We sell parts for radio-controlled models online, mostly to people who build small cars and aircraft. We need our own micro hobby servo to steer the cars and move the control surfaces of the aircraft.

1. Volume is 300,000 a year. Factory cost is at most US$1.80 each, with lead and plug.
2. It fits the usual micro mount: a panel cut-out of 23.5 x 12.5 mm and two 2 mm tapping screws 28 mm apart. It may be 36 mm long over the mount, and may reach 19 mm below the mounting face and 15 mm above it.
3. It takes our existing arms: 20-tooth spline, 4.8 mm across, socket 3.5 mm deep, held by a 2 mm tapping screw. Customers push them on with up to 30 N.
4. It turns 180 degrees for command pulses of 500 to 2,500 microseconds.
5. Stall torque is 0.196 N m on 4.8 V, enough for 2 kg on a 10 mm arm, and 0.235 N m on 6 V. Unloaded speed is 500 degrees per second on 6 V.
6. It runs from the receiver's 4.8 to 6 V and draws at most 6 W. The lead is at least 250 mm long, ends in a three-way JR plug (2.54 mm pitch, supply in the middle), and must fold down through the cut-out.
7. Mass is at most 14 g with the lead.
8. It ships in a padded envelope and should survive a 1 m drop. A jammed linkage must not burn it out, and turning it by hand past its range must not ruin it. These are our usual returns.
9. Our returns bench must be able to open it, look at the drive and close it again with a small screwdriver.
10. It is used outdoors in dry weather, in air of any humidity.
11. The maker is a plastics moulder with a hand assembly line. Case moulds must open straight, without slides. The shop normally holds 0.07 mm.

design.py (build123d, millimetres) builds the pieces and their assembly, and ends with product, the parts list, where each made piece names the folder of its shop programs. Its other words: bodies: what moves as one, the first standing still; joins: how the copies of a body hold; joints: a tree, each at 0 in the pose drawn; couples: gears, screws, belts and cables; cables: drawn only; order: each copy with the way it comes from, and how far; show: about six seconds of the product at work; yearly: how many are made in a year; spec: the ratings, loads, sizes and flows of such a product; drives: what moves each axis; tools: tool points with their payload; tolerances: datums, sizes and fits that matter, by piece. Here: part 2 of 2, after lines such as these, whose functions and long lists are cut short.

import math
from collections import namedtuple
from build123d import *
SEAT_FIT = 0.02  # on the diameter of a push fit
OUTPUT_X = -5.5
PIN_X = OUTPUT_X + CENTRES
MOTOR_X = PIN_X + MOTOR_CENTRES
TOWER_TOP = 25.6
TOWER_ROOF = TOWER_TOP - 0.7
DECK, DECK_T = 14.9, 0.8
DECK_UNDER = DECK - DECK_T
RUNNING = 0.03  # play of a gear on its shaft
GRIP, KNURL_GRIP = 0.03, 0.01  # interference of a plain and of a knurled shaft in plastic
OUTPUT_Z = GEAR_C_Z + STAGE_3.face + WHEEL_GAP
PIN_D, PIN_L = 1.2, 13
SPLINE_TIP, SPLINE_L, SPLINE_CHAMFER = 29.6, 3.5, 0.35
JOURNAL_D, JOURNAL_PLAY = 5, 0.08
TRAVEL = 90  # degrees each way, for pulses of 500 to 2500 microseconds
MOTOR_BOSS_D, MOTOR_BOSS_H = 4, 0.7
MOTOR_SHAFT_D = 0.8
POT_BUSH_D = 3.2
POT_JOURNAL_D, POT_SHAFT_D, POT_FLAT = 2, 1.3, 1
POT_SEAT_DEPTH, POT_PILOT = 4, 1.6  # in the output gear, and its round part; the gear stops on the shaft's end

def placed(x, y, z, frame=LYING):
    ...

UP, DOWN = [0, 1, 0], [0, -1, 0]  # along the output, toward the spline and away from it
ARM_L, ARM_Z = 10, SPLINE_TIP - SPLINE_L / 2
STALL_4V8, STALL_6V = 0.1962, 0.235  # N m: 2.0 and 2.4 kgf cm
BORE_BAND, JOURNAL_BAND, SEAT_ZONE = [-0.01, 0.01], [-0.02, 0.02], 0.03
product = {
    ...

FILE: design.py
    # The three seats in the deck, and the two in the top cover, set the centres of the gears to 0.03 either way. All meshes
    # run free that much closer, and keep a contact ratio over 1 that much wider with their plays taken up.
    "tolerances": {
        "Middle case": {"features": [
            {"at": [MOTOR_X, 0, DECK - DECK_T / 2], "d": MOTOR_BOSS_D + SEAT_FIT, "size": BORE_BAND, "position": SEAT_ZONE},
            {"at": [OUTPUT_X, 0, DECK - DECK_T / 2], "d": POT_BUSH_D + SEAT_FIT, "size": BORE_BAND, "position": SEAT_ZONE},
            {"at": [PIN_X, 0, DECK_UNDER], "d": PIN_D - GRIP, "size": BORE_BAND, "position": SEAT_ZONE},
        ]},
        "Top cover": {"features": [
            {"at": [OUTPUT_X, 0, TOWER_TOP], "d": JOURNAL_D + JOURNAL_PLAY, "size": JOURNAL_BAND, "position": SEAT_ZONE},
            {"at": [PIN_X, 0, TOWER_ROOF], "d": PIN_D + SEAT_FIT, "size": BORE_BAND, "position": SEAT_ZONE},
        ]},
        "Output gear": {"features": [
            {"at": [JOURNAL_D / 2, 0, TOWER_TOP - OUTPUT_Z], "size": JOURNAL_BAND},
            {"at": [0, 0, POT_PILOT / 2], "d": POT_SHAFT_D + SEAT_FIT, "size": BORE_BAND},
        ]},
        "Motor pinion": {"features": [{"at": [0, 0, 1], "d": MOTOR_SHAFT_D - KNURL_GRIP, "size": BORE_BAND}]},
        **{gear: {"features": [{"at": [0, 0, 1], "d": shaft + RUNNING, "size": BORE_BAND}]}
           for gear, shaft in (("Gear A", PIN_D), ("Gear B", POT_SHAFT_D), ("Gear C", PIN_D))},
    },
    "show": [
        {"move": {"output": TRAVEL}, "seconds": 1.2},
        {"move": {"output": -TRAVEL}, "seconds": 2},
        {"move": {"output": 30}, "seconds": 1.2},
        {"move": {"output": -30}, "seconds": 0.8},
        {"move": {"output": 0}, "seconds": 0.8},
    ],
    "spec": {"grams": 9.4, "volts": 6, "watts": 6, "loads": [
        {"joint": "output", "newton_metres": STALL_6V},
        {"on": "Output gear-1", "newtons": 24, "way": [0, 0, 1], "at": placed(OUTPUT_X, 0, ARM_Z)},  # the push rod at stall, on a 10 mm arm
        {"on": "Output gear-1", "newtons": 30, "way": DOWN, "at": placed(OUTPUT_X, 0, SPLINE_TIP)},  # an arm is pushed on
    ]},
}
